Care homes and people living alone often cannot keep a pet. They want something to hold that answers them as a cat would. Our buyer supplies a large care-home group and renegotiates its price every year, so the cost must leave room to come down.

The product is a stuffed, long-haired companion cat, close to life size, for the lap or the bed. It feels a hand through its fur at the head, chin, back and tail, and answers with a cat's voice. It must be soft to hold and survive being hugged, squeezed and lifted by any part. Visiting children will play with it, so toy safety rules apply. Staff sponge the coat clean between users, and must first be able to take out whatever water would spoil.

The maker is a soft-toy firm with its own small moulding shop. To keep its people employed, at least half of each cat's mass must be made in house. Its tools for small plastic parts open in one straight line, without side slides.

| Need | Target or limit |
|---|---|
| Yearly volume | 10,000 |
| Size over all, length × width × height | 600 × 230 × 260 mm at most |
| Mass with cells | 700 g at most |
| Touch | 4 places, 2 different answers at each |
| Supply | 3 V from throwaway household cells |
| Power to the voice | 0.5 W at most |
| Steady play on one set of cells | 6 h |
| Pull on eyes, nose and any paw detail | 90 N each |
| Small parts | ISO 8124-1, cylinder of 31.7 mm |
| Access to cells | only with a tool |
| Removal of electrics for cleaning | by hand, no tool |
| Made in house | half the mass or more |
| Factory cost | 35 dollars at most |

## Design

**What the brief comes down to**

Three cases size the cat. The first is a 90 N pull on an eye, the nose or a paw detail. The second is the energy budget: 0.5 W at 3 V is 0.17 A, or 1 Ah in six hours, about all that a small alkaline cell holds. The third is cleaning, when the electrics hang out of the belly and must not pull on their leads.

**1. A cat that lies down**

The trunk is 312 mm long from breast seam to rump seam. Sitting up, it would pass the 260 mm height limit before it had a head. So the cat lies on its chest, with its hind legs folded beside it and its tail curled. Nothing is driven. Neck, legs and tail bend at their seams under a hand and spring back with the filling.

A motor for the head or a purr loses on energy and cost. The voice takes about 0.15 A. Another 0.1 A would cut 0.9 Ah from 6 hours to 3.6. The purr is therefore a sound.

**2. Fur that is long only where it may be**

One long fur all over would be simpler to buy, but it would bury eyes and paws. The pile is 60 mm on the ruff, 50 on the body, 45 on the tail, 35 on the head and 15 on the legs. Muzzle, ears, soles and belly are short plush. The furs have a 0.8 mm knit backing. The head's pile is sheared to a 7 mm loft on the crown and to nothing round the eyes. The ruff is a loose bib caught in the neck seam, and it covers the chest seams and the forelegs' roots.

**3. Feeling a stroke, not a push**

Pressure switches under the fur would need a press, and a stroke hardly presses. They would also be hard lumps. Instead, conductive knit 0.3 mm thick is ironed onto the back of the fur and senses the hand's capacitance. The electrodes are 40 × 50 mm on the head, 35 × 25 at the chin, 50 × 120 on the back and 20 × 50 on the tail. The chin's lies behind the ruff, where fingers can reach it, so a 45 × 30 mm tape sleeve covers it.

A hug moves the leads, and a moving lead looks like a hand. Each lead is therefore screened, and the controller drives the screen in step with the core.

**4. A torso the maker can make**

Loose polyester fibre is the softest and lightest filling. By estimate the torso would need 140 g of it. The cat would then weigh about 410 g, of which some 220 g would be bought fibre and cells, which breaks the half-made rule. So the torso is one moulding of soft foam, 327 g, which alone is more than half of a 600 g cat. Head, muzzle, legs and tail keep fibre, 56 g in all.

The foam is hollow by about a litre, which saves mass and makes room for the pocket and slack leads. Two 18 mm shafts and a 16 mm bore take the leads to neck, back and tail.

**5. Eyes, nose and pads against 90 N**

Eyes and nose are bought safety types with a 4 mm barbed stem and a 10 mm locking washer behind a 4.2 mm hole. The washer bears on the first barb, so the 4 mm neck carries the pull: 90 N / 12.6 mm² = 7 MPa, low beside about 40 for ABS and 70 for acrylic, even if the sharp root trebles it. The cloth carries 90 / (π × 10) = 2.9 N per mm of washer rim.

Glued paw pads would rely on a bond to cloth. Instead, five soft TPE pads stand through holes in the sole on one 34 mm backing sewn in behind it. The backing is two and a half times as wide as the largest hole, and wider than the 31.7 mm cylinder. A toe pad shears the backing round its foot at 90 / (π × 6.55 × 1.2) = 3.6 MPa. Soft TPE bears little more, so it needs a tougher grade and a thicker backing. To save tooling, one moulding serves all four paws.

**6. One sound unit, in the belly**

A speaker in the head would put the voice at the mouth, but it could not come out for cleaning. Everything that water spoils, except the sewn-in electrodes and leads, sits in one ABS housing of 80 × 56 × 28 mm, plus a small lug.

- **Cells:** two AAA in series. AA cells would last longer, but would make the housing's section about 64 × 32 mm. Its 192 mm girth would almost fill the opening's 200 mm. With AAA the girth is 168 mm.
- **Voice:** a 28 mm, 8 ohm speaker on a full bridge. At 2.6 V peak it gets 2.6² / (2 × 8) = 0.42 W. Series capacitors keep direct current off the coil.
- **Board:** 1.6 mm glass epoxy with touch controller, clip memory, slide switch and a resettable fuse. Only the switch and the sockets are in the model yet.
- **Cell door:** a tab at one end and a captive M2 screw at the other, so it needs a screwdriver.

The speaker faces up, because the door and switch must face the opening.

**7. Out by hand, without tearing a lead**

A 100 mm slot in the belly closes with hook and loop tape. Inside it, a cloth pocket keeps the unit apart from the filling. The sensor plug pulls out of the housing's rear wall, and the anchor tape's loop slips off a split lug. The tape's free length is 93 mm. The leads have 179 mm in a coil and need about 161 mm when the tape is taut, so the tape takes the weight. A cable tie above the pocket's 4 mm lead hole stops any remaining pull before it reaches the electrodes.

**Making it**

- **Cloth:** cut flat on steel-rule dies, which suit 10,000 sets a year. Fur panels have darts and a 6 mm seam allowance.
- **Housing halves, door, pads:** injection moulded. The socket's window and the tape's lug lie at the housing's joint, so no side slide is needed.
- **Foam:** a weighed charge in a mould parted along the spine, with slides for hollows and bore.
- **Contacts:** stamped from 0.3 mm steel and nickel plated. The cell springs are coiled from 0.45 mm wire.
- **Board:** two layers, etched in a panel, with the parts soldered on top and the switch below.
- **Bought:** eyes, nose, washers, fibre, tapes, conductive knit, speaker, switch, connectors, screws and cells.

**Putting it together**

1. Build, close and test the sound unit.
2. Lock eyes and nose into their panels. Sew together the panels that an electrode bridges, and fit the electrodes, those of tail and chin with their leads.
3. Put the pads through the soles. Sew and fill legs, tail and muzzle.
4. Sew head and torso, set in legs and tail, and join head, ruff and torso in the neck seam. Leave the belly open.
5. Sew the head's and the back's leads to their electrodes. Sew tapes, placket, anchor tape and pocket to the belly.
6. Thread the leads through foam and pocket, draw the tie tight, then crimp the plug, which would not pass the hole.
7. Fill the head, squeeze in the foam and top-stitch the belly.
8. Plug in the unit, hook on its tape and tuck it into the pocket.

For service, the unit comes out through the belly and the cells through their door.

**Check against the brief**

| Target | Verdict |
|---|---|
| Size | Met: about 540 × 200 × 233 mm, whiskers included, within 600 × 230 × 260 |
| Mass | About 600 g by estimate; to be weighed |
| Four places, two answers each | Four electrodes are drawn; the controller's program and eight clips are still to be made, and sensing through the pile to be tested |
| 3 V | Met: two cells in series |
| Voice, 0.5 W | Not shown: 0.42 W on a sine tone of 2.6 V peak, but 3² / (2 × 8) = 0.56 W at 3 V; the clips must stay under 2.8 V peak on fresh cells, with no clipping of the wave |
| 6 h | To be tested: 0.15 A × 6 h = 0.9 Ah, with little to spare; if the cells fall short, the clips must be quieter |
| 90 N pull | To be tested: stems are safe at 7 MPa; washers and cloth decide. The pads, at 3.6 MPa, must be strengthened first |
| Small parts | Whole pad met, at 34 mm; an eye, the nose or a torn-off toe pad would fit the cylinder, so these depend on the pull test |
| Cells behind a tool | Met: the door's M2 screw |
| Electrics out by hand | Met for the unit, missed for electrodes and leads: they stay in, so the coat is sponged, not soaked, and even a sponge can wet them. Before release each electrode must first be joined to its lead, then sealed with the lead's end in waterproof film, and sewn into the fur only through the film's margin. It must pass a test under repeated sponging, though the fur will bend less softly there. Still to be worked out are a tight way out of the film for the lead, and room for the margin at the chin, whose electrode ends only 1.5 mm below the neck seam. The model doesn't have this yet: its electrodes are still unsealed |
| Half made in house | Met by estimate: the foam alone is 327 g of about 600 g, and the sewn coat, housing and pads add to it |
| 35 dollars | Not costed; no motor, one pad for four paws and bought eyes serve it. To be priced, with room for yearly cuts |
| Hugged, squeezed, lifted by any part | Not shown: its own weight is only 6 N, but seams and housing are to be tested |
| Other toy rules | Not shown: how the long pile burns is to be tested to ISO 8124-2 |

Three more weak spots stay open. The foam feels firmer than fibre, and weighs more than twice as much. The voice passes through pocket, filling and fur, so it will be muffled. The hard housing lies only a few millimetres above the belly cloth and may be felt on the lap. The buyer must feel and hear a sample; a pad under the housing would need a deeper pocket.

design.py (build123d, millimetres) builds the pieces and their assembly, and ends with product, the parts list, where each made piece names the folder of its shop programs. Its other words: bodies: what moves as one, the first standing still; joins: how the copies of a body hold; joints: a tree, each at 0 in the pose drawn; cables: drawn only; order: each copy with the way it comes from, and how far; show: about six seconds of the product at work; flexes: a piece that bends as the hinge; slings: cloth or cord fast to two bodies; yearly: how many are made in a year; spec: the ratings, loads, sizes and flows of such a product. Part 1 of 3:

FILE: design.py
"""Plush companion cat: a stuffed, long-haired cat that feels a hand at four places and answers with its voice."""

import functools
import math
import random
from bisect import bisect
from itertools import accumulate

from build123d import *


# ---------------------------------------------------------------- the coat
# The spine runs along +y and the cat's left is +x.
# Every fur is polyester pile on a back-coated knit. Stuffing, electrodes and flat patterns are sized to the knit, and the brushed pile stands off it by its loft.
# A long-haired panel is drawn as one sheet, as thick as its knit, that follows the outside of the brushed pile lock by lock
FURS = {  # length of the pile, its loft, and grams a square metre
    "ruff": (60, 15, 1000), "body": (50, 11, 900), "head": (35, 11, 800), "tail": (45, 12, 900), "paw": (15, 3, 600), "plush": (4, 0, 500)}
CLOTH = 0.8  # the knit
PLUSH = 1.0  # short plush with its pile, and lining cloth
SEAM_GAP = 0.1  # between two layers that are sewn face to face
ALLOWANCE = 6  # panels, gussets and soles are cut flat with their darts and this allowance, and are drawn as they show once turned: edge to edge
# The pile lies in staggered, pointed locks.
LOCK_RISE, LOCK_FALL, LOCK_SIDE, LOCK_SCATTER = 0.14, 0.32, 0.9, 2  # a lock's slopes toward its root, toward its point and to its sides, and how far its crest may lie under the loft
PARTINGS = {"head": 5.5, "ruff": 9, "body": 7.5, "tail": 7}  # the deepest between two locks
LOCK_ROWS = {"head": 18, "ruff": 13, "body": 23, "tail": 23}  # points along a strand
STROKED, STROKED_R, STROKED_SLOPE = 0.55, 18, 0.18  # over an electrode the pile lies flat and parts down to the knit: its loft as a share of the deepest parting, how far round, and how it rises again
HOLLOW = 0.4  # no lock stands higher than this share of the radius of a hollow in which it lies
FULLEST, SHARPEST = 0.62, 0.43  # on a crease the cloth keeps the first share of its thickness where it can, and the second at least
FLOOR_Z = PLUSH  # the belly seam
NECK_Z = 138  # the neck seam
CHEEK_Z = 157  # the seam between crown and cheeks
NAPE_DEPTH = 18  # the seam between face and nape, behind the head's centre
BREAST_Y, SHOULDER_Y = 98, 150  # the seams at the front and the back of the chest panels, under the ruff
WAIST_Y = 291  # the seam between flanks and haunches, through which the hind legs come out
RUMP_Y = 410  # the seam round the tail's root

HEAD_AT, HEAD_TURN, HEAD_ROLL = (-1.5, 114.5, 160), 37, -3
HEAD = Pos(HEAD_AT) * Rot(0, 0, HEAD_TURN) * Rot(0, HEAD_ROLL, 0)
FACE_DEPTH, EYE_HEIGHT = 43, 9
FACE = HEAD * Pos(0, -FACE_DEPTH, EYE_HEIGHT) * Rot(90, 0, 0)  # x across the face, y up it, z out of it
EAR_AT, EAR_SPLAY, EAR_TURN = (42, -6, 31.5), 27, 44
EARS = [HEAD * Pos(side * EAR_AT[0], *EAR_AT[1:]) * Rot(0, side * EAR_SPLAY, 0) * Rot(0, 0, side * EAR_TURN) for side in (1, -1)]

# The stuffed knit, as lumps: centre, half sizes, blend radius.
HEAD_LUMPS = [
    ((0, 0, 10), (50, 49, 37.5), 1),  # skull
    ((0, -22, 4), (40, 35, 38), 8),  # face
    ((0, -26, -20), (46, 32, 34), 8),  # jaw and throat
    ((33, -1, -19), (41, 38, 31), 14),  # cheek
    ((26, 8, -46), (36, 36, 30), 14),  # side of the neck
    ((34, -4, 25), (23, 28, 17), 12),  # ear root
]
BODY_LUMPS = [
    ((0, 122, 80), (59, 54, 98), 1),  # chest
    ((4, 150, 128), (46, 36, 38), 16),  # mane
    ((32, 126, 14), (36, 52, 92), 14),  # shoulder and elbow
    ((0, 226, 53), (59, 100, 69), 14),  # barrel
    ((0, 205, 8), (58, 100, 50), 14),  # belly
    ((0, 304, 52), (50, 92, 80), 14),  # hips
    ((40, 318, 46), (35, 52, 82), 16),  # haunch
    ((61, 306, 6), (27, 38, 52), 12),  # thigh, over the hind leg
    ((0, 388, 28), (26, 40, 26), 16),  # root of the tail
]
COMB_STRANDS, HEAD_ROWS, BODY_ROWS = 96, 28, 44
THROAT, RUFF_FOOT, BELLY_MIDDLE = (0, 124, NECK_Z), (0, 146, FLOOR_Z), (0, 250, FLOOR_Z)  # the pile falls round the lines from the first to the other two
BODY_DROOP = 0.065  # how far round the body the pile falls forward on its way down the haunch, in turns
HEAD_STRANDS, BODY_STRANDS, LIMB_STRANDS = 168, 200, 56
CROWN_LOFT = 7  # the head's pile is sheared down to this between the ears, and to nothing round the eyes
# The ruff is a bib of the longest fur. It is caught in the neck seam, and hangs over the chest, the forelegs' roots and the front of the flanks.
RUFF_Y, RUFF_TAPER, RUFF_NAPE = 190, 0.2, 13  # how far back it reaches at the neck, the slope at which it narrows from there, and its length at the nape
RUFF_SLANTS = 3.4, 2.2  # the steepest slope of its edge beside the forelegs, and on the flanks
RUFF_POINT, RUFF_TIP, UNDER_RUFF = 18, 3, 4.5  # the length and the thickness of its points, and how far the chest lies behind its knit

# Legs and tail are socks, open at the root. A row: centre, half width and half height of the knit, heading (from +y toward +x) and climb. A dome of the given length closes the last.
HIND_LEG = [(46, 352, 15, 15, 12, 176, 0), (52, 320, 18, 18, 15.5, 172, 0), (58, 292, 20, 18, 16, 160, 0), (68, 265, 22.5, 27, 20.5, 141, 0)]
LIMBS = {
    "left foreleg": ([(27, 130, 32, 18, 28, 180, 0), (27, 90, 29, 22, 25, 180, 0), (26, 63, 26.5, 23, 23, 182, 0), (24, 35, 27, 28, 24, 176, 0)], 27),
    "right foreleg": ([(-24, 130, 46, 19, 31, 184, 0), (-29, 92, 46, 21, 32, 188, -4), (-36, 70, 37, 24, 30, 190, -10), (-43, 48, 26, 28, 28, 188, -6)], 27),
    **{f"{name} hind leg": ([(side * x, y, z, wide, high, side * heading, climb) for x, y, z, wide, high, heading, climb in HIND_LEG], 26) for name, side in (("left", 1), ("right", -1))},
    "tail": ([(0, RUMP_Y, 27, 22, 22, 0, 0), (14, 432, 24.5, 22, 22.5, 30, -2), (28, 458, 24, 23, 22, 27, 0),
              (40, 483, 23, 24, 22, 25, 24), (51, 506, 28, 25, 31, 25, 53), (52, 509, 46, 21, 23, 25, 73), (49, 504, 59, 13, 13, 25, 82)], 9),
}
SOLES = {  # the flat under the toes: depth below the paw's centre, toes-up angle, roll
    "left foreleg": (17.5, 14, -20), "right foreleg": (20, -3, 0), "left hind leg": (15.5, 12, 0), "right hind leg": (15.5, 12, 0)}
LEG_LENGTHS = {"left foreleg": 68, "right foreleg": 60, "left hind leg": 66, "right hind leg": 66}  # from the sole's centre to the open end, inside the body
ARCH_X, ARCH_Y, ARCH_Z = 30, (226, 258), (34, 51)  # the flank draws in toward this x over the hind leg, between these y and z
PAW_CURL, PAW_GRAIN = 55, 0.35  # the pile runs over the toes and down to the sole, and parts by this share of its loft
# Nothing is driven: under a hand, head, legs and tail give at their seams
NECK_AT, NECK_TWIST = (-10, 125, NECK_Z), 10
ROOTS = {  # the row at which a limb bends, about which axis, and how far
    "left foreleg": (1, (-1, 0, 0), (0, 20)), "right foreleg": (1, (-1, 0, 0), (0, 20)),
    "left hind leg": (2, (0, 0, 1), (-10, 10)), "right hind leg": (2, (0, 0, 1), (-10, 10)), "tail": (0, (0, 0, 1), (-20, 20))}

# The muzzle, in the face's frame
MUZZLE_LUMPS = [
    ((14, -21.5, 2), (15.5, 12.5, 13.5), 3),  # whisker pad
    ((0, -16.5, 2), (10.5, 9.5, 16), 3),  # under the nose
    ((0, -8, 0), (9.5, 11.5, 12), 4),  # nose bridge
    ((0, -33, 3), (13.5, 8.5, 10.5), 1.5),  # chin
]
# The ear is padded by the pile of its two plushes. Its outline, from the seat to the tip: across and up.
EAR_OUTLINE, EAR_SUNK = [(23, -2), (21.5, 11), (16.5, 23), (10.5, 33.5), (6, 39.5), (0, 41.5)], 6
# From the rim to the middle of the cup: how far in from the outline, the share of it that is left, and the depth.
EAR_BACK = [(2, 1, 0), (0.6, 1, 1.6), (0.4, 1, 4.2), (1, 0.93, 8), (1, 0.78, 12), (1, 0.55, 15), (1, 0.3, 16.5), (1, 0.15, 17), (1, 0.08, 17)]
EAR_LINING = [(2, 1, -1), (3.2, 1, -0.1), (4.4, 0.98, 1.1), (4.4, 0.93, 3.6), (4.4, 0.78, 8), (4.4, 0.55, 11), (4.4, 0.3, 12.5), (4.4, 0.15, 13), (4.4, 0.08, 13)]
EAR_STITCH_D, EAR_STITCH_ROW = 0.4, 3  # the top stitching behind the rim
# The tuft is a narrow strip of the ruff's fur in the seam of the ear's inner edge; its hair fans out over the cup, and is drawn as flat points
TUFT_ROOT, TUFT_FREE, TUFT_SWEEP, TUFT_POINT = ((-20, 11), (-14, 26)), 0.3, 90, 0.8  # the strip's ends, the share of the way out at which the points part, their radius, and their width at the end
TUFT_TIPS = [(6, 8), (17, 10), (25, 14), (28, 18.5), (24, 23), (24, 27.5), (12, 30.5)]

# ---------------------------------------------------------------- eyes, nose, whiskers, pads
EYE_SPACING, EYE_D, EYE_RIM, EYE_RISE = 36, 15, 1.0, 4.6
NOSE_AT, NOSE_W, NOSE_H, NOSE_RISE = (0, -17, 15.5), 11, 10, 3.4  # in the face's frame
NOSTRIL_AT, NOSTRIL_D = (2.5, 1), 2.2
STEM_D, BARB_D, BARB_L, STEM_HOLE_D = 4, 5, 1.5, 4.2
WASHER_D, WASHER_T, WASHER_H, WASHER_BORE, FINGER_ROOT, FINGER_TIP, FINGER_SLIT = 10, 2.6, 8.6, 6, 1.1, 0.9, 0.6
PINCH = 0.2  # by which a washer squeezes the cloth against eye or nose
WHISKER_D = 0.25
WHISKERS = [((21, -20), 8, 54), ((23, -22), -2, 60), ((22, -24), -11, 58), ((23, -26), -20, 52), ((20, -28), -29, 44)]  # root, rise in degrees, length
THREAD_D, MOUTH = 0.8, [(0, -22.5), (0.3, -24.8), (3, -26.3), (8, -30)]  # one side of the stitched mouth, in the face's frame
# A paw's five pads stand through holes in its sole, on one dished backing that is shut in behind the cloth.
PAD_BACKING_D, PAD_BACKING_T, PAD_FLAT_D, PAD_DISH = 34, 1.2, 20, 3  # wider than the 31.7 small-parts cylinder of ISO 8124-1
PAD_TOES = [(side * x, y) for x, y in ((4.9, -8.5), (11.2, -0.8)) for side in (1, -1)]
PAD_BEANS = [*((at, 6.5, 2.4) for at in PAD_TOES), ((0, 6), 13, 3)]  # centre, diameter, height above the sole
PAD_SKIN, PAD_DRAFT, PAD_PLAY = 2, 1, 0.3  # each pad is hollow behind, so that it gives under a finger

# ---------------------------------------------------------------- belly and pocket
OPENING_Y, OPENING_L = 184, 100
OPENING_W = 3  # a punched slot: the knit doesn't fray, and tape and placket are top-stitched along it
TAPE_W, TAPE_T, TAPE_X = 16, 1.2, 10  # hook and loop tape
PLACKET_W, PLACKET_RAMP = 12, 7
PLACKET_LIFT = 2 * TAPE_T
FOLD_R = 1.5  # inside a fold of lining cloth
POCKET_Y, POCKET_L, POCKET_W, POCKET_H, POCKET_FLANGE = 188, 124, 62, 33, 8
LEAD_HOLE_D, LEAD_HOLE_IN = 4, 6  # in the pocket's roof, and how far from its end: the leads are threaded through it before they get their plug
# Behind the unit lie 93 mm of anchor tape in pleats and 179 mm of leads in a coil. With the tape and its loop taut the leads need 161 mm at most, however the unit is turned.
ANCHOR_W, ANCHOR_T, ANCHOR_LAP, PLEATS, PLEAT_LOW, PLEAT_HIGH = 10, 0.8, 14, 4, 2, 23
ANCHOR_LOOP = 14  # inside the tape's loop, which is slack enough to be turned edgewise in the lug's gap
COIL_R, COIL_TURNS, COIL_PITCH = 8, 3, 3.2
LABEL_W, LABEL_L, LABEL_T, LABEL_X = 10, 40, 0.2, 25

# ---------------------------------------------------------------- touch electrodes
ELECTRODE_T, ELECTRODE_GAP = 0.3, 0.05  # conductive knit, ironed onto the fur's backing, with which it bends; the drawn sheet meets it only in the partings
CHIN_Z = NECK_Z - 14  # the chin's electrode reaches from the neck seam down the throat, right under the muzzle
ELECTRODES = {  # the stuffed part, width, length, and its middle on the back of the knit (z toward the fur, y toward the lead)
    "head": ("head", 40, 50, HEAD * Pos(0, 2, 47.5)),
    "chin": ("ruff", 35, 25, Pos(*HEAD_AT[:2], CHIN_Z) * Rot(0, 0, HEAD_TURN) * Pos(0, -FACE_DEPTH, 0) * Rot(90, 0, 0)),
    "back": ("body", 50, 120, Pos(0, 280, 129) * Rot(10, 0, 0)),
    "tail": ("tail", 20, 50, Pos(23, 448, 46.5) * Rot(0, 0, 152)),
}
ELECTRODE_DEPTHS = {"head": 0.7, "chin": 0.4, "back": 0.45, "tail": 0.7}  # under the middle of the knit
LEAD_D, LEAD_BEND = 1.2, 6  # screened lead with a stranded 32 AWG core
LEAD_RISE = (0, 6, -18)  # where a lead turns toward its electrode
LEAD_ENDS = dict.fromkeys(ELECTRODES, (0, LEAD_RISE))  # how far ahead of the electrode's middle it goes under its patch, and where it turns toward that
LEAD_ENDS["chin"] = ELECTRODES["chin"][2] / 2, (0, 20, -2)
LEAD_GAP_D = 4  # left open in the neck seam for the chin's lead
PATCH_W, PATCH_L = 16, 10
SLEEVE_W, SLEEVE_L = 45, 30  # plain tape over the chin's electrode
LEAD_WAYS = {  # in the order of the sensor plug's pins; they keep apart, and lie slack in the hollows of the filling
    "head": [(22, 222, 70), (16, 172, 68), (-3, 146, 80), (-2, 143, 142), (4, 126, 165)],
    "back": [(14, 266, 72), (2, 289, 82)],
    "tail": [(4, 268, 60), (-6, 318, 32), (0, 344, 27), (0, RUMP_Y, 27)],
    "chin": [(2, 224, 60), (-16, 184, 56), (7, 146, 66), (7, 144, 154)],
}

# ---------------------------------------------------------------- filling
# Head, muzzle, legs and tail are stuffed with opened polyester fibre at 0.045 g/cm3. The body's filling is one hollow moulding of soft foam,
# which holds the pose, keeps the pocket open and presses the electrodes up; most cats of this kind have fibre there too
FILLINGS = {  # grams, and how far under the middle of the knit it begins
    "body": (327, 1.2), "head": (24, 0.2), "muzzle": (0.6, 0.7), "left foreleg": (6.5, 0.1), "right foreleg": (7.5, 0.1), "left hind leg": (4, 0.1), "right hind leg": (4, 0.1), "tail": (9.5, 0.4)}
HOLLOWS = [(POCKET_W + 2 * (PLUSH + FOLD_R), POCKET_L + 2 * (PLUSH + FOLD_R), POCKET_Y, 90, 24), (42, 130, 280, 100, 18)]  # open to the belly: width, length, middle, height, radius of the roof
SHAFTS = [((2, 146), 18), ((0, 284), 18)]  # up from the hollows, to the neck and to the back's electrode: place and diameter; the head's fibre bridges the first
LEAD_BORE = 16  # the level one, to the tail
FORE_ROOM = (113, 82)  # where the forelegs' roots lie in the body's filling: in front of this y, and under this z
HIND_ROOM = (30, (230, 348), 46)  # where a hind leg lies in the body's filling: beyond this x, between these y, and under this z

# ---------------------------------------------------------------- sound unit
UNIT_Y, UNIT_Z = 170, FLOOR_Z + PLACKET_LIFT + PLUSH
UNIT = Pos(0, UNIT_Y, UNIT_Z) * Rot(0, 0, -90)  # its +x points to the chest
POCKET_END = UNIT_Y - POCKET_Y - POCKET_L / 2
CASE_L, CASE_W, CASE_H, CASE_R, CASE_EDGE = 80, 56, 28, 9, 3
WALL, THIN_WALL, DRAFT, RIB_DRAFT = 2, 1.5, 1.5, 0.6
JOINT_Z, LIP_H, LIP_T, LIP_PLAY = 14, 1.5, 0.9, 0.15
CASE_SCREWS = [(x * 32.5, y * 20.5) for x in (1, -1) for y in (1, -1)]
BOSS_D, PILOT_D, PILOT_L, SCREW_HOLE_D, HEAD_BORE_D, HEAD_SEAT_Z = 4.8, 1.7, 8.5, 2.5, 4.8, 24.5
TAPPING_D, TAPPING_HEAD_D, CASE_SCREW_L, BOARD_SCREW_L = 2.2, 4.2, 16, 9.5
CELL_D, CELL_L, CELL_PITCH, CELL_Z = 10.3, 44.3, 12, 7.3  # IEC LR03 (AAA), at most 10.5 x 44.5
CONTACT_T, CONTACT_SLOT, CONTACT_RIB = 0.3, 0.45, 0.9
DIMPLE_D, DIMPLE_H = 1.2, 0.8  # it reaches a cell's pip between the ribs, or centres a spring
SPRING_WIRE, SPRING_D, SPRING_COILS, SPRING_FREE, SPRING_FITTED = 0.45, 3.8, 5, 8.5, 5.6
BAY_Y, BAY_W, BAY_H, SADDLE_X, SADDLE_T = -10.5, 23.2, 12.8, 12, 1
BAY_L = CELL_L + SPRING_FITTED + DIMPLE_H + 2 * CONTACT_T
DOOR_T, DOOR_PLAY, BAY_FILLET = 1.8, 0.2, 0.8
NAIL_NOTCH_L, NAIL_NOTCH_W = 8, 0.8  # beside the door: a fingernail lifts it there, and the stub of its gate has room
CONTACT_Z, TERMINAL_Y, TERMINAL_W = DOOR_T + DOOR_PLAY, CELL_PITCH / 2, 10.6
TAG_W, TAG_SLOT, TAG_BEND, TAG_HOLE_D, SOLDER_TAG_L, PLAIN_TAG_L = 2.7, 3, 0.3, 1.2, 4.2, 2
TAB_W, TAB_T, TAB_REACH, TAB_Z = 8, 1.5, 1.8, WALL + 0.15
TAB_EDGE = BAY_L / 2 + THIN_WALL + 0.65  # the floor's edge, over which the door's tab hooks
DOOR_SCREW_X, DOOR_NECK_W, DOOR_EAR_D, DOOR_EAR_H, DOOR_SEAT_Z = 31.5, 16, 7, 3.5, 1.8
DOOR_SCREW_D, DOOR_SCREW_L, KEEPER_D, KEEPER_T = 2, 6, 4, 0.3
NUT_AF, NUT_H, NUT_PLAY, NUT_Z = 4, 1.6, 0.15, DOOR_EAR_H + THIN_WALL  # ISO 4032 M2, in a hexagon behind the housing's floor
NUT_BOSS_Z = NUT_Z + NUT_H + NUT_PLAY
BOARD_L, BOARD_W, BOARD_T, BOARD_AT = 54, 20, 1.6, (0, 14.5, 9.7)
BOARD_HOLES, BOARD_HOLE_D, BOARD_CORNER = [(-23.5, 0), (23.5, 0)], 2.4, 1.5
BOARD_TONGUE_X, BOARD_TONGUE_Y = -37.5, 3  # it carries the sensor socket past a boss to the rear wall
SWITCH_AT, DISH_L, DISH_W, DISH_DEPTH = (-8, 3), 16, 11, 2.8  # at the placket's free edge, in the middle of the belly's opening
PH_PITCH, PH_W, PH_H, PH_PLUG_H, PH_HOLE_D = 2, 4.5, 6, 8, 0.75
PH_SIDE_H, PH_SIDE_FRONT, PH_SIDE_BACK, PH_GRIP_L, PH_GRIP_D = 4.8, 6.25, 1.35, 12, 4.2  # side entry: its mouth is flush with the housing's rear wall
SOCKETS = {"cells": (16, 6, 2), "speaker": (5, 6, 2), "sensors": (PH_SIDE_FRONT - CASE_L / 2, -3.5, 5)}  # on the board: x, y, ways (JST PH)
WINDOW_W, WINDOW_PLAY = (SOCKETS["sensors"][2] + 0.95) * PH_PITCH, 0.15
SWITCH_L, SWITCH_W, SWITCH_H, SWITCH_TRAVEL = 8.5, 3.7, 3.5, 2
SWITCH_LEVER, SWITCH_LEVER_X, SWITCH_LEVER_Y = 6, 2, 1.5
SWITCH_PINS, SWITCH_HOLE_D = [(-2.5, 0), (0, 0), (2.5, 0)], 0.9
SPEAKER_D = 28  # outside diameter
SPEAKER_H = 5  # depth over all
SPEAKER_RIM = 2  # width of the gasket on the rim
SPEAKER_RIM_H = 0.6  # gasket thickness
SPEAKER_TRAY = 2.6  # basket depth, rim to floor
SPEAKER_FLOOR = 22  # diameter of the basket's floor
SPEAKER_CUP = 13.5  # magnet cup diameter
SPEAKER_VENT = 2.2  # vents in the floor
SPEAKER_AT, SPEAKER_STEP = (0, -6), 1
GRILLE_HOLE_D, GRILLE_PITCH = 2.3, 3.5
WIRE_D, SPEAKER_WIRE_D = 1.1, 0.9
WIRE_BEND, WIRE_TOP, WIRE_LOW = 3.4, 23.6, 17  # the wires' bend radius, and the heights at which they cross the housing
LEAD_Y, LEAD_Z = BOARD_AT[1] + SOCKETS["sensors"][1], BOARD_AT[2] + BOARD_T + PH_SIDE_H / 2  # the sensor plug's axis
LEAD_HOLE_X, ROOF_Z = POCKET_END + LEAD_HOLE_IN, FLOOR_Z + POCKET_H + PLUSH - UNIT_Z
BUNDLE = {zone: (y * (LEAD_D + 0.1) / 2, z * (LEAD_D + 0.1) / 2) for zone, (y, z) in zip(LEAD_WAYS, [(1, 1), (1, -1), (-1, -1), (-1, 1)])}
CABLE_TIE_BUNDLE = 2.5  # diameter to which it is drawn, into the jackets of the four leads
CABLE_TIE_W = 2.5  # strap width
CABLE_TIE_T = 1  # strap thickness
CABLE_TIE_HEAD_L = 5  # head length, along the strap
CABLE_TIE_HEAD_W = 4.7  # width over all, across the head or its screw eye
CABLE_TIE_HEAD_H = 3.6  # head height, outward from the bundle
CABLE_TIE_HOLE = 0  # screw hole in the eye, 0 without one
CABLE_TIE_EYE_T = 0  # thickness of the eye, 0 without one
TIE_Z = ROOF_Z + CABLE_TIE_HEAD_W / 2  # a pull on the leads draws the tie against the pocket's roof, and never reaches the electrodes
LUG_Y, LUG_T, LUG_SLOT, LUG_BAR, LUG_GAP = -8, 4, 2, 3.5, 1.2  # the tape's loop is worked edgewise through the gap in the bar
LUG_SLOT_X = -CASE_L / 2 - 0.2 - LUG_SLOT / 2


# ---------------------------------------------------------------- stuffed forms
def along(point, way, distance):
    return tuple(p + w * distance for p, w in zip(point, way))


def between(a, b, share):
    return tuple(p + (q - p) * share for p, q in zip(a, b))


def dot(a, b):
    return a[0] * b[0] + a[1] * b[1] + a[2] * b[2]


def square_to(origin, a, b):
    """The normal of the plane through three points."""
    (ax, ay, az), (bx, by, bz) = along(a, origin, -1), along(b, origin, -1)
    normal = ay * bz - az * by, az * bx - ax * bz, ax * by - ay * bx
    return along((0, 0, 0), normal, 1 / math.hypot(*normal))


def ease(share):
    share = min(max(share, 0), 1)
    return share * share * (3 - 2 * share)


def blend(a, b, radius):
    """The nearer of two surfaces, with the crease between them rounded."""
    return min(a, b) - max(radius - abs(a - b), 0) ** 2 / (4 * radius)


def seen_from(place):
    """Points in the coordinates of a place."""
    frame = Plane(place)
    origin, axes = tuple(frame.origin), [tuple(a) for a in (frame.x_dir, frame.y_dir, frame.z_dir)]
    return lambda p: tuple((p[0] - origin[0]) * a + (p[1] - origin[1]) * b + (p[2] - origin[2]) * c for a, b, c in axes)


def stuffing(lumps, place=Location(), mirrored=False):
    """How far a point lies outside a heap of blended lumps."""
    seen = seen_from(place)
    if mirrored:
        lumps = [((side * c[0], *c[1:]), half, radius) for c, half, radius in lumps for side in ((1, -1) if c[0] else (1,))]

    def outside(point):
        (x, y, z), nearest = seen(point), math.inf
        for (cx, cy, cz), (rx, ry, rz), radius in lumps:
            u, v, w = (x - cx) / rx, (y - cy) / ry, (z - cz) / rz
            level, rate = math.hypot(u, v, w), math.hypot(u / rx, v / ry, w / rz)
            nearest = blend(nearest, level * (level - 1) / rate if rate else -rx, radius)
        return nearest

    return outside


def surface(form, origin, way):
    """Where a ray from inside leaves the form."""
    near, far = 0, 0
    while (depth := form(along(origin, way, far))) < 0:
        near, far = far, far + max(-0.8 * depth, 2)
    for _ in range(9):
        middle = (near + far) / 2
        near, far = (middle, far) if form(along(origin, way, middle)) < 0 else (near, middle)
    return along(origin, way, near)


def outward(form, point):
    return Vector(*(form(along(point, way, 1.5)) - form(along(point, way, -1.5)) for way in ((1, 0, 0), (0, 1, 0), (0, 0, 1)))).normalized()


def settled(form, point):
    return along(point, outward(form, point), -form(point))


def at_index(points, index):
    whole = min(int(index), len(points) - 2)
    return between(points[whole], points[whole + 1], index - whole)


def even_steps(steps, count):
    """The places, as fractional indices, that part a run of uneven steps into equal lengths."""
    run = [0, *accumulate(steps)]
    marks = [(min(bisect(run, s := run[-1] * k / count), len(steps)) - 1, s) for k in range(count + 1)]
    return [i + (s - run[i]) / steps[i] for i, s in marks]


def smooth(rows, steps):
    """Rows at finer steps, on a curve through the given ones."""
    rows = [between(rows[0], rows[1], -1), *rows, between(rows[-1], rows[-2], -1)]
    cubic = lambda t, a, b, c, d: b + t * (c - a + t * (2 * a - 5 * b + 4 * c - d + t * (3 * (b - c) + d - a))) / 2
    return [*(tuple(cubic(k / steps, *four) for four in zip(*rows[i : i + 4])) for i in range(len(rows) - 3) for k in range(steps)), rows[-2]]


def sole_place(name):
    """On the outside of a sole, with z out of it and the toes toward -y."""
    (x, y, z, _, _, heading, _), (depth, toes_up, roll) = LIMBS[name][0][-1], SOLES[name]
    return Pos(x, y, z) * Rot(0, 0, 180 - heading) * Rot(-toes_up, roll, 0) * Pos(0, 0, -depth - PLUSH) * Rot(0, 180, 0)


def limb_form(name, steps=3):
    """How far a point lies outside a limb's knit."""
    rows, dome = LIMBS[name]
    rings = smooth(rows, steps)
    lumps = [stuffing([((0, 0, 0), (wide, dome if ring is rings[-1] else 16, high), 1)], Pos(x, y, z) * Rot(0, 0, -heading) * Rot(climb, 0, 0)) for ring in rings for x, y, z, wide, high, heading, climb in [ring]]
    return lambda p: min(lump(p) for lump in lumps)


UP = Vector(0, 0, 1)
EYES = [FACE * Pos(side * EYE_SPACING / 2, 0, 0) for side in (1, -1)]
NOSE = FACE * Pos(NOSE_AT)
TOUCHED = [tuple(place.position) for part, _, _, place in ELECTRODES.values() if part != "ruff"]
head_heap, body_heap, muzzle_form = stuffing(HEAD_LUMPS, HEAD, True), stuffing(BODY_LUMPS, mirrored=True), stuffing(MUZZLE_LUMPS, FACE, True)
on_face, on_ears = seen_from(FACE), [seen_from(ear) for ear in EARS]
forelegs = [limb_form(f"{side} foreleg") for side in ("left", "right")]


def coat_form(point):
    """The middle of the knit of head and body as one stuffed form, with flat seats for the face and the ears."""
    coat = -blend(-blend(head_heap(point), body_heap(point), 18), 0.7 * max(NECK_Z - 14 - point[2], 0) - on_face(point)[2] - CLOTH / 2, 8)
    for seen in on_ears:
        coat = -blend(-coat, -min(seen(point)[2] + CLOTH / 2, point[2] - CHEEK_Z), 3)
    return coat


# ---------------------------------------------------------------- the lie of the pile
def strand(form, start, end, foci, rows):
    """The line on the form from start to end, in their plane with the two foci, at even steps."""
    first, last = map(Vector, foci)
    axis = (last - first).normalized()
    side = (Vector(end) - last - axis * (Vector(end) - last).dot(axis)).normalized()
    ends = [((Vector(p) - first).dot(side), (Vector(p) - first).dot(axis)) for p in (start, end)]
    axis, side, span = tuple(axis), tuple(side), math.dist(*foci)

    def point(share):
        low, high = (math.atan2(out, ahead - span * share) for out, ahead in ends)
        angle = low + (high - low) * share
        return surface(form, between(*foci, share), [a * math.cos(angle) + s * math.sin(angle) for a, s in zip(axis, side)])

    rough = [point(k / rows) for k in range(rows + 1)]
    return [start, *(point(k / rows) for k in even_steps([math.dist(a, b) for a, b in zip(rough, rough[1:])], rows)[1:-1]), end]


def hem(form, centre, normal, axis, sides, radius=None):
    """A flat ring of points, one toward each side of the axis: the form's rim in that plane, or a small gathered end."""
    ways = [tuple((side - axis * (side.dot(normal) / axis.dot(normal))).normalized()) for side in sides]
    return [along(centre, way, radius) if radius else surface(form, tuple(centre), way) for way in ways]


def spaced(lines_at, axis, count, crowd=0):
    """Strands round the axis, evenly far apart but for the crowd behind; the first runs down the front."""
    frame, tries = Plane((0, 0, 0), x_dir=axis.cross(Vector(1, 0.03, 0)), z_dir=axis), 32
    sides = lambda turns: [frame.x_dir * math.cos(t) + frame.y_dir * math.sin(t) for t in turns]
    rough = lines_at(sides(math.tau * k / tries for k in range(tries)))
    gap = lambda a, b: math.hypot(*((Vector(b[i]) - Vector(a[i])).cross((Vector(a[i + 1]) - Vector(a[i - 1])).normalized()).length for i in range(1, len(a) - 1)))
    gaps = [gap(rough[k], rough[(k + 1) % tries]) * (1 + crowd * math.sin(math.pi * (k + 0.5) / tries) ** 6) for k in range(tries)]
    return lines_at(sides(math.tau * k / tries for k in even_steps(gaps, count)[:-1]))


def combed(lines, sway, seed, droop=0):
    """The strands, swaying a little from side to side between their ends, and falling toward the first one by droop."""
    count, rows, chance = len(lines), len(lines[0]), random.Random(seed)
    waves = [(chance.randint(count // 12, count // 6), chance.uniform(-0.4, 0.4), chance.uniform(0, math.tau)) for _ in range(4)]

    def shift(turn, i):
        fall = droop * count * math.sin(turn) * (1.3 - 0.3 * math.cos(turn)) * (i / rows) ** (2 - 0.8 * math.cos(turn))
        return sway * ease(min(i, rows - 1 - i) / 4) * sum(math.sin(n * turn + rate * i + phase) for n, rate, phase in waves) / 2 - fall

    rings = [[line[i] for line in lines + lines[:1]] for i in range(rows)]
    return [[at_index(rings[i], (j + shift(math.tau * j / count, i)) % count) for i in range(rows)] for j in range(count)]


def relaxed(form, lines, strokes):
    """The strands, each drawn toward the middle between its neighbours, still on the form."""
    last = len(lines[0]) - 1
    for _ in range(strokes):
        lines = [[between(p, between(a, b, 0.5), 0.6 * ease(min(i, last - i) / 3)) for i, (a, p, b) in enumerate(zip(*three))]
                 for three in zip(lines[-1:] + lines, lines, lines[1:] + lines[:1])]
    return [[line[0], *(settled(form, p) for p in line[1:-1]), line[-1]] for line in lines]


def swept(form, line, seam, reach):
    """A strand with its corner at the neck rounded off, still on the form, and with its seam row still on the neck seam."""
    line, near, last = list(line), range(seam - reach, seam + reach), len(line) - 1
    for stroke in range(2 * reach):
        for i in near:
            line[i] = between(line[i], between(line[i - 1], line[i + 1], 0.5), ease(1.1 - abs(i - seam) / reach))
        if stroke % 8 == 7:
            for i in near:
                line[i] = settled(form, line[i])
    i = next(i for i in range(last) if line[i + 1][2] < NECK_Z)
    crossing = i + (line[i][2] - NECK_Z) / (line[i][2] - line[i + 1][2])
    return [at_index(line, crossing * k / seam if k <= seam else crossing + (last - crossing) * (k - seam) / (last - seam)) for k in range(last + 1)]


class Web:
    """A ring of strands as facets: each cell is parted along the parting that crosses it, or else along its shorter diagonal. A corner is (strand, row)."""

    def __init__(self, grid, facets=None):
        self.count, self.rows = len(grid), len(grid[0])
        self.at = {(j, i): p for j, line in enumerate(grid) for i, p in enumerate(line)}
        cells = [((j, i), (j, i + 1), (k, i + 1), (k, i)) for j in range(self.count) for k in [(j + 1) % self.count] for i in range(self.rows - 1)]
        self.facets = facets or [facet for p, q, r, s in cells for facet in (((p, q, r), (p, r, s)) if self.parted(*(self.at[c] for c in (p, q, r, s))) else ((p, q, s), (q, r, s)))]
        self.round_it = {corner: [] for corner in self.at}
        for a, b, c in self.facets:
            for corner, *others in ((a, b, c), (b, c, a), (c, a, b)):
                self.round_it[corner].append(others)

    @staticmethod
    def parted(p, q, r, s):
        """Whether a cell is parted from p to r."""
        lower = dot(square_to((0, 0, 0), along(s, q, -1), along(r, p, -1)), along(between(q, s, 0.5), between(p, r, 0.5), -1))
        return math.dist(q, s) - math.dist(p, r) + 3 * lower > 0

    def grid(self):
        return [[self.at[j, i] for i in range(self.rows)] for j in range(self.count)]

    def way(self, corner):
        """The way out at a corner, and how nearly square to it the most slanting facet lies."""
        p, way, normals = self.at[corner], (0, 0, 0), []
        for a, b in self.round_it[corner]:
            u, v = along(self.at[a], p, -1), along(self.at[b], p, -1)
            normals.append(square_to((0, 0, 0), v, u))
            way = along(way, normals[-1], math.acos(max(min(dot(u, v) / math.sqrt(dot(u, u) * dot(v, v)), 1), -1)))
        for step in range(24):
            way = along((0, 0, 0), way, 1 / math.hypot(*way))
            square, normal = min((dot(way, normal), normal) for normal in normals)
            if square > FULLEST or step == 23:
                return way, square
            way = along(way, normal, 0.12 - step / 220)

    def pinched(self, corner):
        """Whether a parting that ends at this corner is narrower than a right angle."""
        p, after = self.at[corner], dict(self.round_it[corner])
        normals = {a: square_to(p, self.at[b], self.at[a]) for a, b in after.items()}
        return any(dot(normals[a], normals[b]) < -0.05 and dot(normals[a], along(self.at[after[b]], p, -1)) > 0 for a, b in after.items() if b in after)

    def brushed(self):
        """Where the cloth would fold too sharply, its points are drawn toward those round them."""
        doubtful = list(self.at)
        for _ in range(40):
            sharp = [corner for corner in doubtful if self.way(corner)[1] < SHARPEST or self.pinched(corner)]
            for j, i in self.near(sharp):
                self.at[j, i] = between(self.at[j, i], between(self.at[(j - 1) % self.count, i], self.at[(j + 1) % self.count, i], 0.5), 0.06)
            doubtful = self.near(self.near(sharp))
        return self

    def near(self, corners):
        return sorted({other for corner in corners for pair in self.round_it[corner] for other in (corner, *pair)})

    def shifted(self, distance):
        """The same, further out. The two ends stay flat."""
        ways = {corner: self.way(corner)[0] for corner in self.at}
        for end in (0, self.rows - 1):
            normal, ring = square_to(*(self.at[k * self.count // 3, end] for k in range(3))), [(j, end) for j in range(self.count)]
            facing = sum(dot(ways[corner], normal) for corner in ring) / self.count
            for corner in ring:
                flat = along(ways[corner], normal, -dot(ways[corner], normal))
                ways[corner] = along((0, 0, 0), normal, math.copysign(1, facing)) if abs(facing) > 0.9 else along((0, 0, 0), flat, 1 / max(dot(flat, flat), math.hypot(*flat) / 1.4))
        return Web([[along(self.at[j, i], ways[j, i], distance) for i in range(self.rows)] for j in range(self.count)], self.facets)


class Strand:
    """A line of the pile on the knit: points, each with the way out, the room for the pile and the gap to the next strand."""

    def __init__(self, points, run=None):
        self.points, self.run = points, run or [0, *accumulate(math.dist(a[:3], b[:3]) for a, b in zip(points, points[1:]))]
        self.length = self.run[-1]

    def point(self, run):
        i = min(max(bisect(self.run, run), 1), len(self.run) - 1)
        return between(self.points[i - 1], self.points[i], (run - self.run[i - 1]) / (self.run[i] - self.run[i - 1]))

    def at(self, run, height=0):
        point = self.point(run)
        return along(point[:3], point[3:6], height)


def gaps(lines):
    """How far beside each point the next strand lies."""
    def gap(line, beside, i):
        ahead, step = along(line[min(i + 1, len(line) - 1)][:3], line[max(i - 1, 0)], -1), along(beside[i][:3], line[i], -1)
        return math.sqrt(max(dot(step, step) - dot(step, ahead) ** 2 / dot(ahead, ahead), 0.01))

    return [[gap(line, beside, i) for i in range(len(line))] for line, beside in zip(lines, lines[1:] + lines[:1])]


def hollows(comb):
    """How high the pile can stand at each point: in a hollow it is pressed down by the pile round it."""
    count, last = len(comb), len(comb[0]) - 1
    round_it = lambda grid, j, i: [grid[(j + k) % count][min(max(i + n, 0), last)] for k, n in ((1, 0), (-1, 0), (0, 1), (0, -1))]
    closing = lambda a, b: -dot(along(b[3:], a[3:], -1), along(b[:3], a, -1)) / max(math.dist(a[:3], b[:3]) ** 2, 0.1)
    room = [[HOLLOW / max(0.02, *(closing(p, q) for q in round_it(comb, j, i))) for i, p in enumerate(line)] for j, line in enumerate(comb)]
    for _ in range(6):
        room = [[min(here + 1, (here + sum(near := round_it(room, j, i))) / 5, min(near) + 2) for i, here in enumerate(line)] for j, line in enumerate(room)]
    return room


def strands(comb, count, rows=None):
    """So many strands among the combed ones, evenly far apart in these rows."""
    steps = [math.hypot(*(line[i] for i in rows)) if rows else 1 for line in gaps(comb)]
    comb = [[(*p, room) for p, room in zip(*both)] for both in zip(comb, hollows(comb))]
    lines = [[between(a, b, turn % 1) for a, b in zip(comb[int(turn)], comb[(int(turn) + 1) % len(comb)])] for turn in even_steps(steps, count)[:-1]]
    return [Strand([(*p, gap) for p, gap in zip(*both)]) for both in zip(lines, gaps(lines))]


def locks(lines, runs, fur, seed, begun=None):
    """For each strand, how deep each of its points lies under the crests of the locks. begun: the same for the locks that reach its first point from the panel before."""
    count, rows, deepest, chance = len(lines), len(runs[0]), PARTINGS[fur], random.Random(seed)
    points = [[line.point(run) for run in its_runs] for line, its_runs in zip(lines, runs)]
    depths = [[first + LOCK_RISE * (run - its_runs[0]) for run in its_runs] for first, its_runs in zip(begun or [math.inf] * count, runs)]
    for crest, row in chance.sample([(j, i) for j in range(count) for i in range(bool(begun), rows)], count * (rows - bool(begun))):
        if depths[crest][row] > deepest:
            lower = chance.uniform(0, LOCK_SCATTER)
            for i in range(bool(begun), rows):
                run = runs[crest][i]
                heading = along(lines[crest].at(run + 0.5), lines[crest].at(run - 0.5), -1)
                for side in (1, -1):
                    j, aside = crest, lower
                    while aside < deepest:
                        ahead = run - runs[crest][row] + dot(along(points[j][i][:3], points[crest][i], -1), heading)
                        depths[j][i] = min(depths[j][i], aside + max(LOCK_FALL * ahead, -LOCK_RISE * ahead))
                        j, aside = (j + side) % count, aside + LOCK_SIDE * points[(j + min(side, 0)) % count][i][7]
    return depths


def stands(line, run, depth, loft_at, fur):
    """How high the pile stands off the knit there: where it is sheared or pressed down, its locks are flatter."""
    point, flat = line.at(run), STROKED * PARTINGS[fur]
    stroked = flat + STROKED_SLOPE * max(min(math.dist(point, middle) for middle in TOUCHED) - STROKED_R, 0)
    loft = min(loft_at(point), line.point(run)[6], stroked)
    return max(loft - min(depth, PARTINGS[fur]) * min(loft / min(stroked, PARTINGS[fur] + 1), 1), 0)


def evenly(start, end, count):
    return [*(start + (end - start) * k / count for k in range(count)), end]


def falling(form, foot, crowd, droop):
    """Strands from the neck seam to the belly seam."""
    neck, floor = Vector(THROAT), Vector(foot)
    axis, foci = (floor - neck).normalized(), [between(THROAT, foot, share) for share in (0.3, 0.75)]
    lines = lambda sides: [strand(form, a, b, foci, BODY_ROWS) for a, b in zip(hem(form, neck, UP, axis, sides), hem(form, floor, UP, axis, sides))]
    return relaxed(form, combed(spaced(lines, axis, COMB_STRANDS, crowd), 0.45, 1, droop), 5)


def with_way_out(point):
    """The pile stands square to the knit, but level at the neck seam and the belly seam."""
    x, y, z = outward(coat_form, point)
    z *= ease(min(abs(point[2] - NECK_Z) / 16 + max(point[1] - RUFF_Y - 8, 0) / 14, (point[2] - FLOOR_Z) / 16))
    return (*point, *along((0, 0, 0), (x, y, z), 1 / max(math.hypot(x, y, z), 0.7)))


@functools.cache
def body_comb():
    return [[with_way_out(p) for p in line] for line in falling(coat_form, BELLY_MIDDLE, 1, BODY_DROOP)]


@functools.cache
def head_comb():
    """The pile runs from behind the nose to the neck seam, and hangs on from there as the ruff."""
    form = lambda p: -blend(-coat_form(p), RUFF_Y + 50 - p[1], 20)
    ruff, neck = falling(form, RUFF_FOOT, 0, 0), Vector(THROAT)
    nose, out = (FACE * Pos(0, -10, -CLOTH / 2)).position, Plane(FACE).z_dir
    axis, foci = (neck - nose).normalized(), [between(nose, neck, share) for share in (0.5, 0.7)]
    sides = [(Vector(line[0]) - neck) - axis * (Vector(line[0]) - neck).dot(axis) for line in ruff]
    head = [strand(form, a, line[0], foci, HEAD_ROWS) for a, line in zip(hem(form, nose, out, axis, sides, 6), ruff)]
    head = relaxed(form, combed(head, 0.3, 2), 3)
    return [[with_way_out(p) for p in swept(form, a[:-1] + b, HEAD_ROWS, 12)] for a, b in zip(head, ruff)]


def off_ears(point):
    """How far a point lies from the footprint of an ear."""
    wide, deep = EAR_OUTLINE[0][0] + 2.5, EAR_BACK[-1][2]
    return min(math.hypot(max(1 - 1 / math.hypot(x / wide, max(y - 3, 0.01) / (deep - 3)), 0) * math.hypot(x, max(y - 3, 0)), min(y + 1, 0), min(z + EAR_SUNK, 0)) for x, y, z in (seen(point) for seen in on_ears))


def head_loft(point):
    """Short on the crown, full on the cheeks, and longer still down the ruff; sheared off at the face and the ears."""
    (x, y, z), drop = on_face(point), NECK_Z - point[2]
    loft = CROWN_LOFT + (FURS["head"][1] - CROWN_LOFT) * ease((50 + drop) / 30) + (FURS["ruff"][1] - FURS["head"][1]) * ease(drop / 30)
    sheared = max(-z - 1, drop - 8 - 0.1 * abs(x), 0) + 6 * ease((abs(x) - 30) / 12) * ease(drop / 10 + 1)
    return min(loft, 1.2 * sheared, max(1.2 * (off_ears(point) - 1.5), 0))


def seated(point):
    """On the head nothing stands in front of the eyes' seat, and the ears' seats are flat."""
    if point[2] >= NECK_Z or muzzle_form(point) < 4:
        point = along(point, Plane(FACE).z_dir, -max(on_face(point)[2] + CLOTH / 2, 0))
    for ear, seen in zip(EARS, on_ears):
        if (height := seen(point)[2] + CLOTH / 2) > -EAR_SUNK - 1 and (share := 1 - ease(off_ears(point) / 3 - 0.5)):
            point = along(point, Plane(ear).z_dir, -height * share)
    return point


def past_ruff(point):
    """How far a point of the body lies past the line of the ruff's longest points."""
    x, y, z = point
    return min(y - RUFF_Y + RUFF_TAPER * (NECK_Z - z), math.hypot(max(math.hypot(x, y - NECK_AT[1]) - 60, 0), NECK_Z - z) - RUFF_NAPE)


RUFF_ROWS = HEAD_ROWS - 14, HEAD_ROWS, HEAD_ROWS + 12, HEAD_ROWS + 28


@functools.cache
def head_locks():
    lines = strands(head_comb(), HEAD_STRANDS, RUFF_ROWS)
    runs = [evenly(0, line.run[HEAD_ROWS], LOCK_ROWS["head"]) for line in lines]
    return lines, runs, locks(lines, runs, "head", 3)


@functools.cache
def head_pile():
    """The neck seam crosses its last locks, which run on as the ruff's first."""
    return [[seated((x, y, max(z, NECK_Z + 0.1 * (runs[-1] - run)) if run < runs[-1] else NECK_Z)) for run, depth in zip(runs, depths) for x, y, z in [line.at(run, stands(line, run, depth, head_loft, "head"))]]
            for line, runs, depths in zip(*head_locks())]


@functools.cache
def ruff_strands():
    """Each with the length to which it hangs: to the floor, or onto a foreleg or the back."""
    lines = head_locks()[0]
    hangs = lambda p: past_ruff(p) < 0 and p[2] > FLOOR_Z + 0.5 and min(leg(p) for leg in forelegs) > FURS["paw"][1] + 3
    lengths = [next(run for run in range(9, 200) if not hangs(line.at(line.run[HEAD_ROWS] + run, FURS["ruff"][1] / 2))) for line in lines]
    for side in (1, -1):
        for j in [*range(len(lines))][::side] * 2:
            before = lengths[(j - side) % len(lines)]
            _, y, *_, gap = lines[j].point(lines[j].run[HEAD_ROWS] + before)
            lengths[j] = min(lengths[j], before + RUFF_SLANTS[y > SHOULDER_Y] * gap)
    return list(zip(lines, lengths))


def fringe(count):
    """For each strand, how far it leads at the ruff's edge, from 0 in a notch to 1 at a point, and by how many gaps it is drawn aside to that point."""
    chance, edge = random.Random(4), []
    while len(edge) < count:
        notch, point = chance.uniform(0, 0.3), chance.uniform(0.65, 1)
        edge += [(notch, 0.2), (notch, -0.2), (point, 0.25), (point, -0.25)]
    return edge

def ruff_pile():
    """From the neck seam down over its locks, round its points, and back up behind them to the same seam."""
    (lines, lengths), grid = zip(*ruff_strands()), []
    caught = CLOTH + SEAM_GAP - UNDER_RUFF
    hangs = lambda length: ease((length - 2.5 * RUFF_NAPE) / 45)  # at the nape it only lies from the seam to a plain edge
    runs = [evenly(line.run[HEAD_ROWS], line.run[HEAD_ROWS] + length - RUFF_POINT * hangs(length) - 3, LOCK_ROWS["ruff"] - 1) for line, length in ruff_strands()]
    all_depths = locks(lines, runs, "ruff", 4, [depths[-1] for depths in head_locks()[2]])
    for line, length, its_runs, depths, (lead, _), (*_, top) in zip(lines, lengths, runs, all_depths, fringe(len(lines)), head_pile()):
        neck, hanging = its_runs[0], hangs(length)
        twin = len(grid) ^ 1  # the two strands of a point, or of a notch, end abreast
        tip = neck + max(min(length, lengths[twin]) - (1 - lead) * RUFF_POINT * hanging, 2.5 + max(line_runs[-1] - line_runs[0] for line_runs in (its_runs, runs[twin])))
        clear = lambda run: body_height(line.at(run)) + 3 + (1 - hanging)
        rows = [(run, stands(line, run, depth, head_loft, "ruff")) for run, depth in zip([*its_runs, tip], [*depths, PARTINGS["ruff"] * (0.8 - 0.3 * lead * hanging)])][1:]
        rows = [(run, max(height, clear(run) + RUFF_TIP)) for run, height in rows]
        placed = lambda rows: [(x, y, min(z, NECK_Z - 0.1 * (run - neck))) for run, height in rows for x, y, z in [line.at(run, height)]]
        front = [seated(p) for p in placed(rows)]
        front = [between(between(top, front[-1], (run - neck) / (tip - neck)), p, hanging) for p, (run, _) in zip(front, rows)]
        under = [(tip, rows[-1][1] - RUFF_TIP), *((run, min(clear(run), caught + (0.35 + 0.06 * (run - neck)) * (run - neck))) for run in evenly(its_runs[-1], neck, 5))]
        back = [(x * (1 - drawn_in / 150), y + drawn_in, z) for k, (x, y, z) in enumerate(placed(under)) for drawn_in in [max(BREAST_Y - PLUSH - CLOTH / 2 - SEAM_GAP - y, 0) * k / (len(under) - 1)]]
        grid.append([top, *front, *back[:-1], (*back[-1][:2], NECK_Z)])
    edge = LOCK_ROWS["ruff"], LOCK_ROWS["ruff"] + 1
    return [[between(p, grid[(j + (1 if aside > 0 else -1)) % len(grid)][i], abs(aside) * hangs(lengths[j])) if i in edge else p for i, p in enumerate(line)] for j, (line, (_, aside)) in enumerate(zip(grid, fringe(len(grid))))]


def out_of_ruff(point):
    """The share by which the body has come out from under the ruff."""
    return past_ruff(point) / 24 + 0.45


def sunk(point):
    """The body's knit lies behind the ruff's."""
    return UNDER_RUFF * (1 - ease(out_of_ruff(point) + 0.1))


def arch(point):
    """The share by which the flank gives way to the hind leg."""
    _, y, z = point
    return ease((y - ARCH_Y[0]) / (ARCH_Y[1] - ARCH_Y[0])) * ease((ARCH_Z[1] - z) / (ARCH_Z[1] - ARCH_Z[0])) * (0.68 + 0.25 * ease(z / 16))


def body_loft(point):
    x, y, z = point
    bare = ease(2 * arch((x, y + 6, z - 3))) * ease((WAIST_Y + 18 - y) / 18)
    return min(FURS["body"][1] * ease(out_of_ruff(point)) * (1 - bare), max(0.8 * (RUMP_Y - 3 - y), 0))


def body_height(point):
    return body_loft(point) - sunk(point)


@functools.cache
def body_pile():
    lines, grid = strands(body_comb(), BODY_STRANDS, (20, 28, 36, 42)), []
    all_runs = [evenly(0, line.length - 4, LOCK_ROWS["body"] - 1) for line in lines]
    for line, runs, depths in zip(lines, all_runs, locks(lines, all_runs, "body", 5)):
        rows = [(0, 0), *((run, stands(line, run, depth, body_loft, "body")) for run, depth in zip(runs[1:], depths[1:])), (line.length, 0)]
        neck, *points, hem = [line.at(run, height - sunk(line.at(run))) for run, height in rows]
        grid.append([neck, *((x, y, min(max(z, FLOOR_Z + 2), NECK_Z - 1) if y < RUFF_Y else max(z, FLOOR_Z + 2)) for x, y, z in points), hem])
    return grid


def over_hind_legs(grid):
    """In front of the waist seam the flank arches over the hind leg, and its pile is brushed smooth."""
    shares = [[arch(p) * ease((WAIST_Y + 70 - p[1]) / 40) for p in line] for line in grid]
    grid = [[(x - math.copysign(max(abs(x) - ARCH_X, 0), x) * share, y, z) for (x, y, z), share in zip(*both)] for both in zip(grid, shares)]
    for _ in range(8):
        grid = [[between(p, between(a, b, 0.5), 0.6 * ease(6 * share)) if share else p for a, p, b, share in zip(*four)] for four in zip(grid[-1:] + grid, grid, grid[1:] + grid[:1], shares)]
    return grid


@functools.cache
def limb_comb(name):
    """A sock's strands run from its root to its gathered tip; the first lies underneath."""
    (rows, dome), curl = LIMBS[name], PAW_CURL if name in SOLES else 0
    rings = [(Plane(Pos(x, y, z) * Rot(0, 0, -heading) * Rot(climb, 0, 0)), wide, high) for x, y, z, wide, high, heading, climb in rows]
    last, wide, high = rings[-1]

    def on_dome(turn, share):
        dip, reach = math.radians(curl * share), math.radians(90 - 82 * share)
        x, y, z = -math.sin(reach) * math.sin(turn), math.cos(reach), -math.sin(reach) * math.cos(turn)
        return last.from_local_coords((wide * x, dome * (y * math.cos(dip) + z * math.sin(dip)), high * (z * math.cos(dip) - y * math.sin(dip))))

    lines = [[*smooth([tuple(ring.from_local_coords((-w * math.sin(turn), 0, -h * math.cos(turn)))) for ring, w, h in rings], 6), *(tuple(on_dome(turn, k / 14)) for k in range(1, 15))]
             for turn in (math.tau * j / LIMB_STRANDS for j in range(LIMB_STRANDS))]
    if name == "tail":  # its root is the rump's opening
        root = rows[0][:3]
        seam = [surface(coat_form, root, tuple((Vector(line[0]) - Vector(root)).normalized())) for line in lines]
        lines = [[along(p, along(start, line[0], -1), 1 - ease(i / 8)) for i, p in enumerate(line)] for line, start in zip(lines, seam)]
    return [[(*p, *along(q, p, -1)) for p, q in zip(*both)] for both in zip(lines, shifted(lines, 1))]


@functools.cache
def limb_pile(name):
    comb = limb_comb(name)
    tip, on_sole = comb[0][-1][:3], seen_from(sole_place(name)) if name in SOLES else None

    def loft_at(point):
        clear = min(math.dist(point, tip) - 5, point[2] - 2)
        if on_sole:
            clear = min(clear, -on_sole(point)[2] - 3, (BREAST_Y if "fore" in name else WAIST_Y) - 6 - point[1])
        else:
            clear = min(clear, point[1] - RUMP_Y, 0.4 * math.dist(point, tip))
        return min(FURS["paw" if on_sole else "tail"][1], max(0.8 * clear, 0))

    if on_sole:  # a paw's short pile has no locks, only a grain that runs along it
        chance = random.Random(len(name))
        waves = [(chance.uniform(0.1, 0.2), chance.uniform(0, math.tau)) for _ in comb]
        return [[along(p[:3], p[3:], loft_at(p[:3]) * (1 - PAW_GRAIN * (j % 2) * (1 + math.sin(2 * rate * i + phase)) * ease(math.dist(p[:3], tip) / 25) / 2)) for i, p in enumerate(line) if i % 2 == 0]
                for j, (line, (rate, phase)) in enumerate(zip(comb, waves))]
    lines = strands(comb, len(comb))
    abreast = [sum(runs) / len(lines) for runs in zip(*(line.run for line in lines))]
    lines = [Strand(line.points, abreast) for line in lines]
    runs = evenly(0, abreast[-1], LOCK_ROWS["tail"])
    return [[line.at(run, stands(line, run, depth, loft_at, "tail")) for run, depth in zip(runs, depths)] for line, depths in zip(lines, locks(lines, [runs] * len(lines), "tail", 6))]


@functools.cache
def muzzle_knit():
    """The muzzle is open behind, and its strands run from a flat seat under the nose to the face."""
    seat, out = seen_from(NOSE), Plane(FACE).z_dir
    form = lambda p: -blend(-muzzle_form(along(p, out, max(-on_face(p)[2], 0))), -seat(p)[2], 1) + PLUSH / 2
    centre = (FACE * Pos(*NOSE_AT[:2], 0)).position
    foci = [along(centre, out, height) for height in (-12, -13)]
    return spaced(lambda sides: [strand(form, a, b, foci, 24) for a, b in zip(hem(form, NOSE.position - out * (PLUSH / 2), out, -out, sides, 3), hem(form, centre, out, -out, sides))], -out, 96)


def ear_knit(rows):
    """The cup from its rim to its deepest place. So that its strands make a ring, it runs on under the seat, where it is cut off."""
    half = [(x, z + EAR_SUNK) for x, z in EAR_OUTLINE]
    edge = smooth([*half, *((-x, z) for x, z in half[-2::-1])], 3)
    edge += [(x, -z) for x, z in edge[::-3]]
    inward = [tuple(Vector(a[1] - b[1], b[0] - a[0]).normalized())[:2] for a, b in zip(edge[-1:] + edge, edge[1:] + edge[:1])]
    return [[((x + inset * u) * share, depth, (z + inset * v) * share - EAR_SUNK) for inset, share, depth in rows] for (x, z), (u, v) in zip(edge, inward)][::-1]


def drawn(part):
    """The middle of a part's cloth, pile and all, as a ring of strands in the part's own frame."""
    if part.startswith("ear"):
        return ear_knit(EAR_BACK if part == "ear back" else EAR_LINING)
    grid = limb_pile(part) if part in LIMBS else {
        "head": head_pile, "ruff": ruff_pile, "muzzle": muzzle_knit, "body": body_pile,
        "waist": lambda: over_hind_legs(body_pile())}[part]()
    return in_frame(part, grid)


def knit(part, depth=0):
    """The same without its pile: the knit, or what lies at a depth under its middle."""
    if part.startswith("ear") or part == "muzzle":
        return shifted(drawn(part), -depth)
    if part == "ruff":
        return [[line.at(line.run[HEAD_ROWS] + max(length - FURS["ruff"][0] / 2, length / 2) * k / 10) for k in range(11)] for line, length in ruff_strands()]
    comb = limb_comb(part) if part in LIMBS else [line[: HEAD_ROWS + 1] for line in head_comb()] if part == "head" else body_comb()
    grid = [[along(p[:3], p[3:], -sunk(p[:3]) if part in ("body", "waist") else 0) for p in line] for line in comb]
    if part == "head":
        grid = [[seated(p) for p in line] for line in grid]
    return shifted(in_frame(part, over_hind_legs(grid) if part == "waist" else grid), -depth)


def in_frame(part, grid):
    seen = seen_from(FRAMES.get(part, Location()))
    return [[seen(p) for p in line] for line in grid]


def shifted(grid, distance):
    return Web(grid).shifted(distance).grid()


HEAD_LEVEL = Pos(*HEAD_AT[:2], 0) * Rot(0, 0, HEAD_TURN)  # the head's panels are cut square to this
FRAMES = {"head": HEAD_LEVEL, "muzzle": FACE, **{name: sole_place(name) for name in SOLES}}


# ---------------------------------------------------------------- from forms to panels
def strips(grid):
    """The faces that are ruled from each strand to the next."""
    last = len(grid[0]) - 2
    curves = [Edge.make_bspline(line, [0, 0, *range(last + 1), last, last], 2) for line in grid]
    return [Face.make_surface_from_curves(a, b) for a, b in zip(curves, curves[1:] + curves[:1])]


LONG_HAIRED = ("head", "ruff", "body", "waist", "tail")  # their locks have flat facets


def wall(web, part=None):
    return [Face(Wire.make_polygon([web.at[corner] for corner in facet])) for facet in web.facets] if part in LONG_HAIRED else strips(web.grid())


def rim(web, end):
    return Wire.make_polygon([line[end] for line in web.grid()])


def flat_end(*rims):
    """Between two rims in one plane, a ring; otherwise a cap on each."""
    caps = sorted((Face(wire) for wire in rims), key=lambda cap: cap.area)
    level = abs(caps[0].normal_at().dot(caps[0].center() - caps[1].center())) < 1e-4
    return [Face(caps[1].outer_wire(), [caps[0].outer_wire()])] if level else caps


def within(web, part=None):
    """All that lies within a ring of strands."""
    return Solid(Shell([*wall(web, part), *flat_end(rim(web, 0), rim(web, -1))]))


def thickness(part):
    return PLUSH if part in ("muzzle", "ear back", "ear lining") else CLOTH


@functools.cache
def both_faces(part):
    """The outside and the inside of a part's cloth."""
    middle = Web(drawn(part))
    inside = middle.brushed().shifted(-thickness(part) / 2).brushed() if part in LONG_HAIRED else middle.shifted(-thickness(part) / 2)
    return inside.shifted(thickness(part)), inside


def past(axis, value):
    """A seam: the panel lies past this value along the axis, which is "+X" to "-Z"."""
    way = Vector(*(axis[1] == letter for letter in "XYZ"))
    return Plane(way * value, z_dir=way if axis[0] == "+" else -way)


def cut_at(solid, seam):
    """What lies past a seam, without the tips of locks that reach across it."""
    pieces = solid.split(seam, Keep.TOP)
    return max(pieces if isinstance(pieces, list) else pieces.solids(), key=lambda piece: len(piece.faces()))


@functools.cache
def sheet(part, seams=()):
    if seams:
        return cut_at(sheet(part, seams[:-1]), past(*seams[-1]))
    outer, inner = both_faces(part)
    return Solid(Shell([*wall(outer, part), *wall(inner, part), *(face for end in (0, -1) for face in flat_end(rim(outer, end), rim(inner, end)))]))


PAIRED = {"waist": [("+Y", BREAST_Y), ("-Y", WAIST_Y)], "body": [("+Y", WAIST_Y), ("-Y", RUMP_Y)], "head": [("-Y", NAPE_DEPTH)]}  # the seams round what is cut in a left and a right
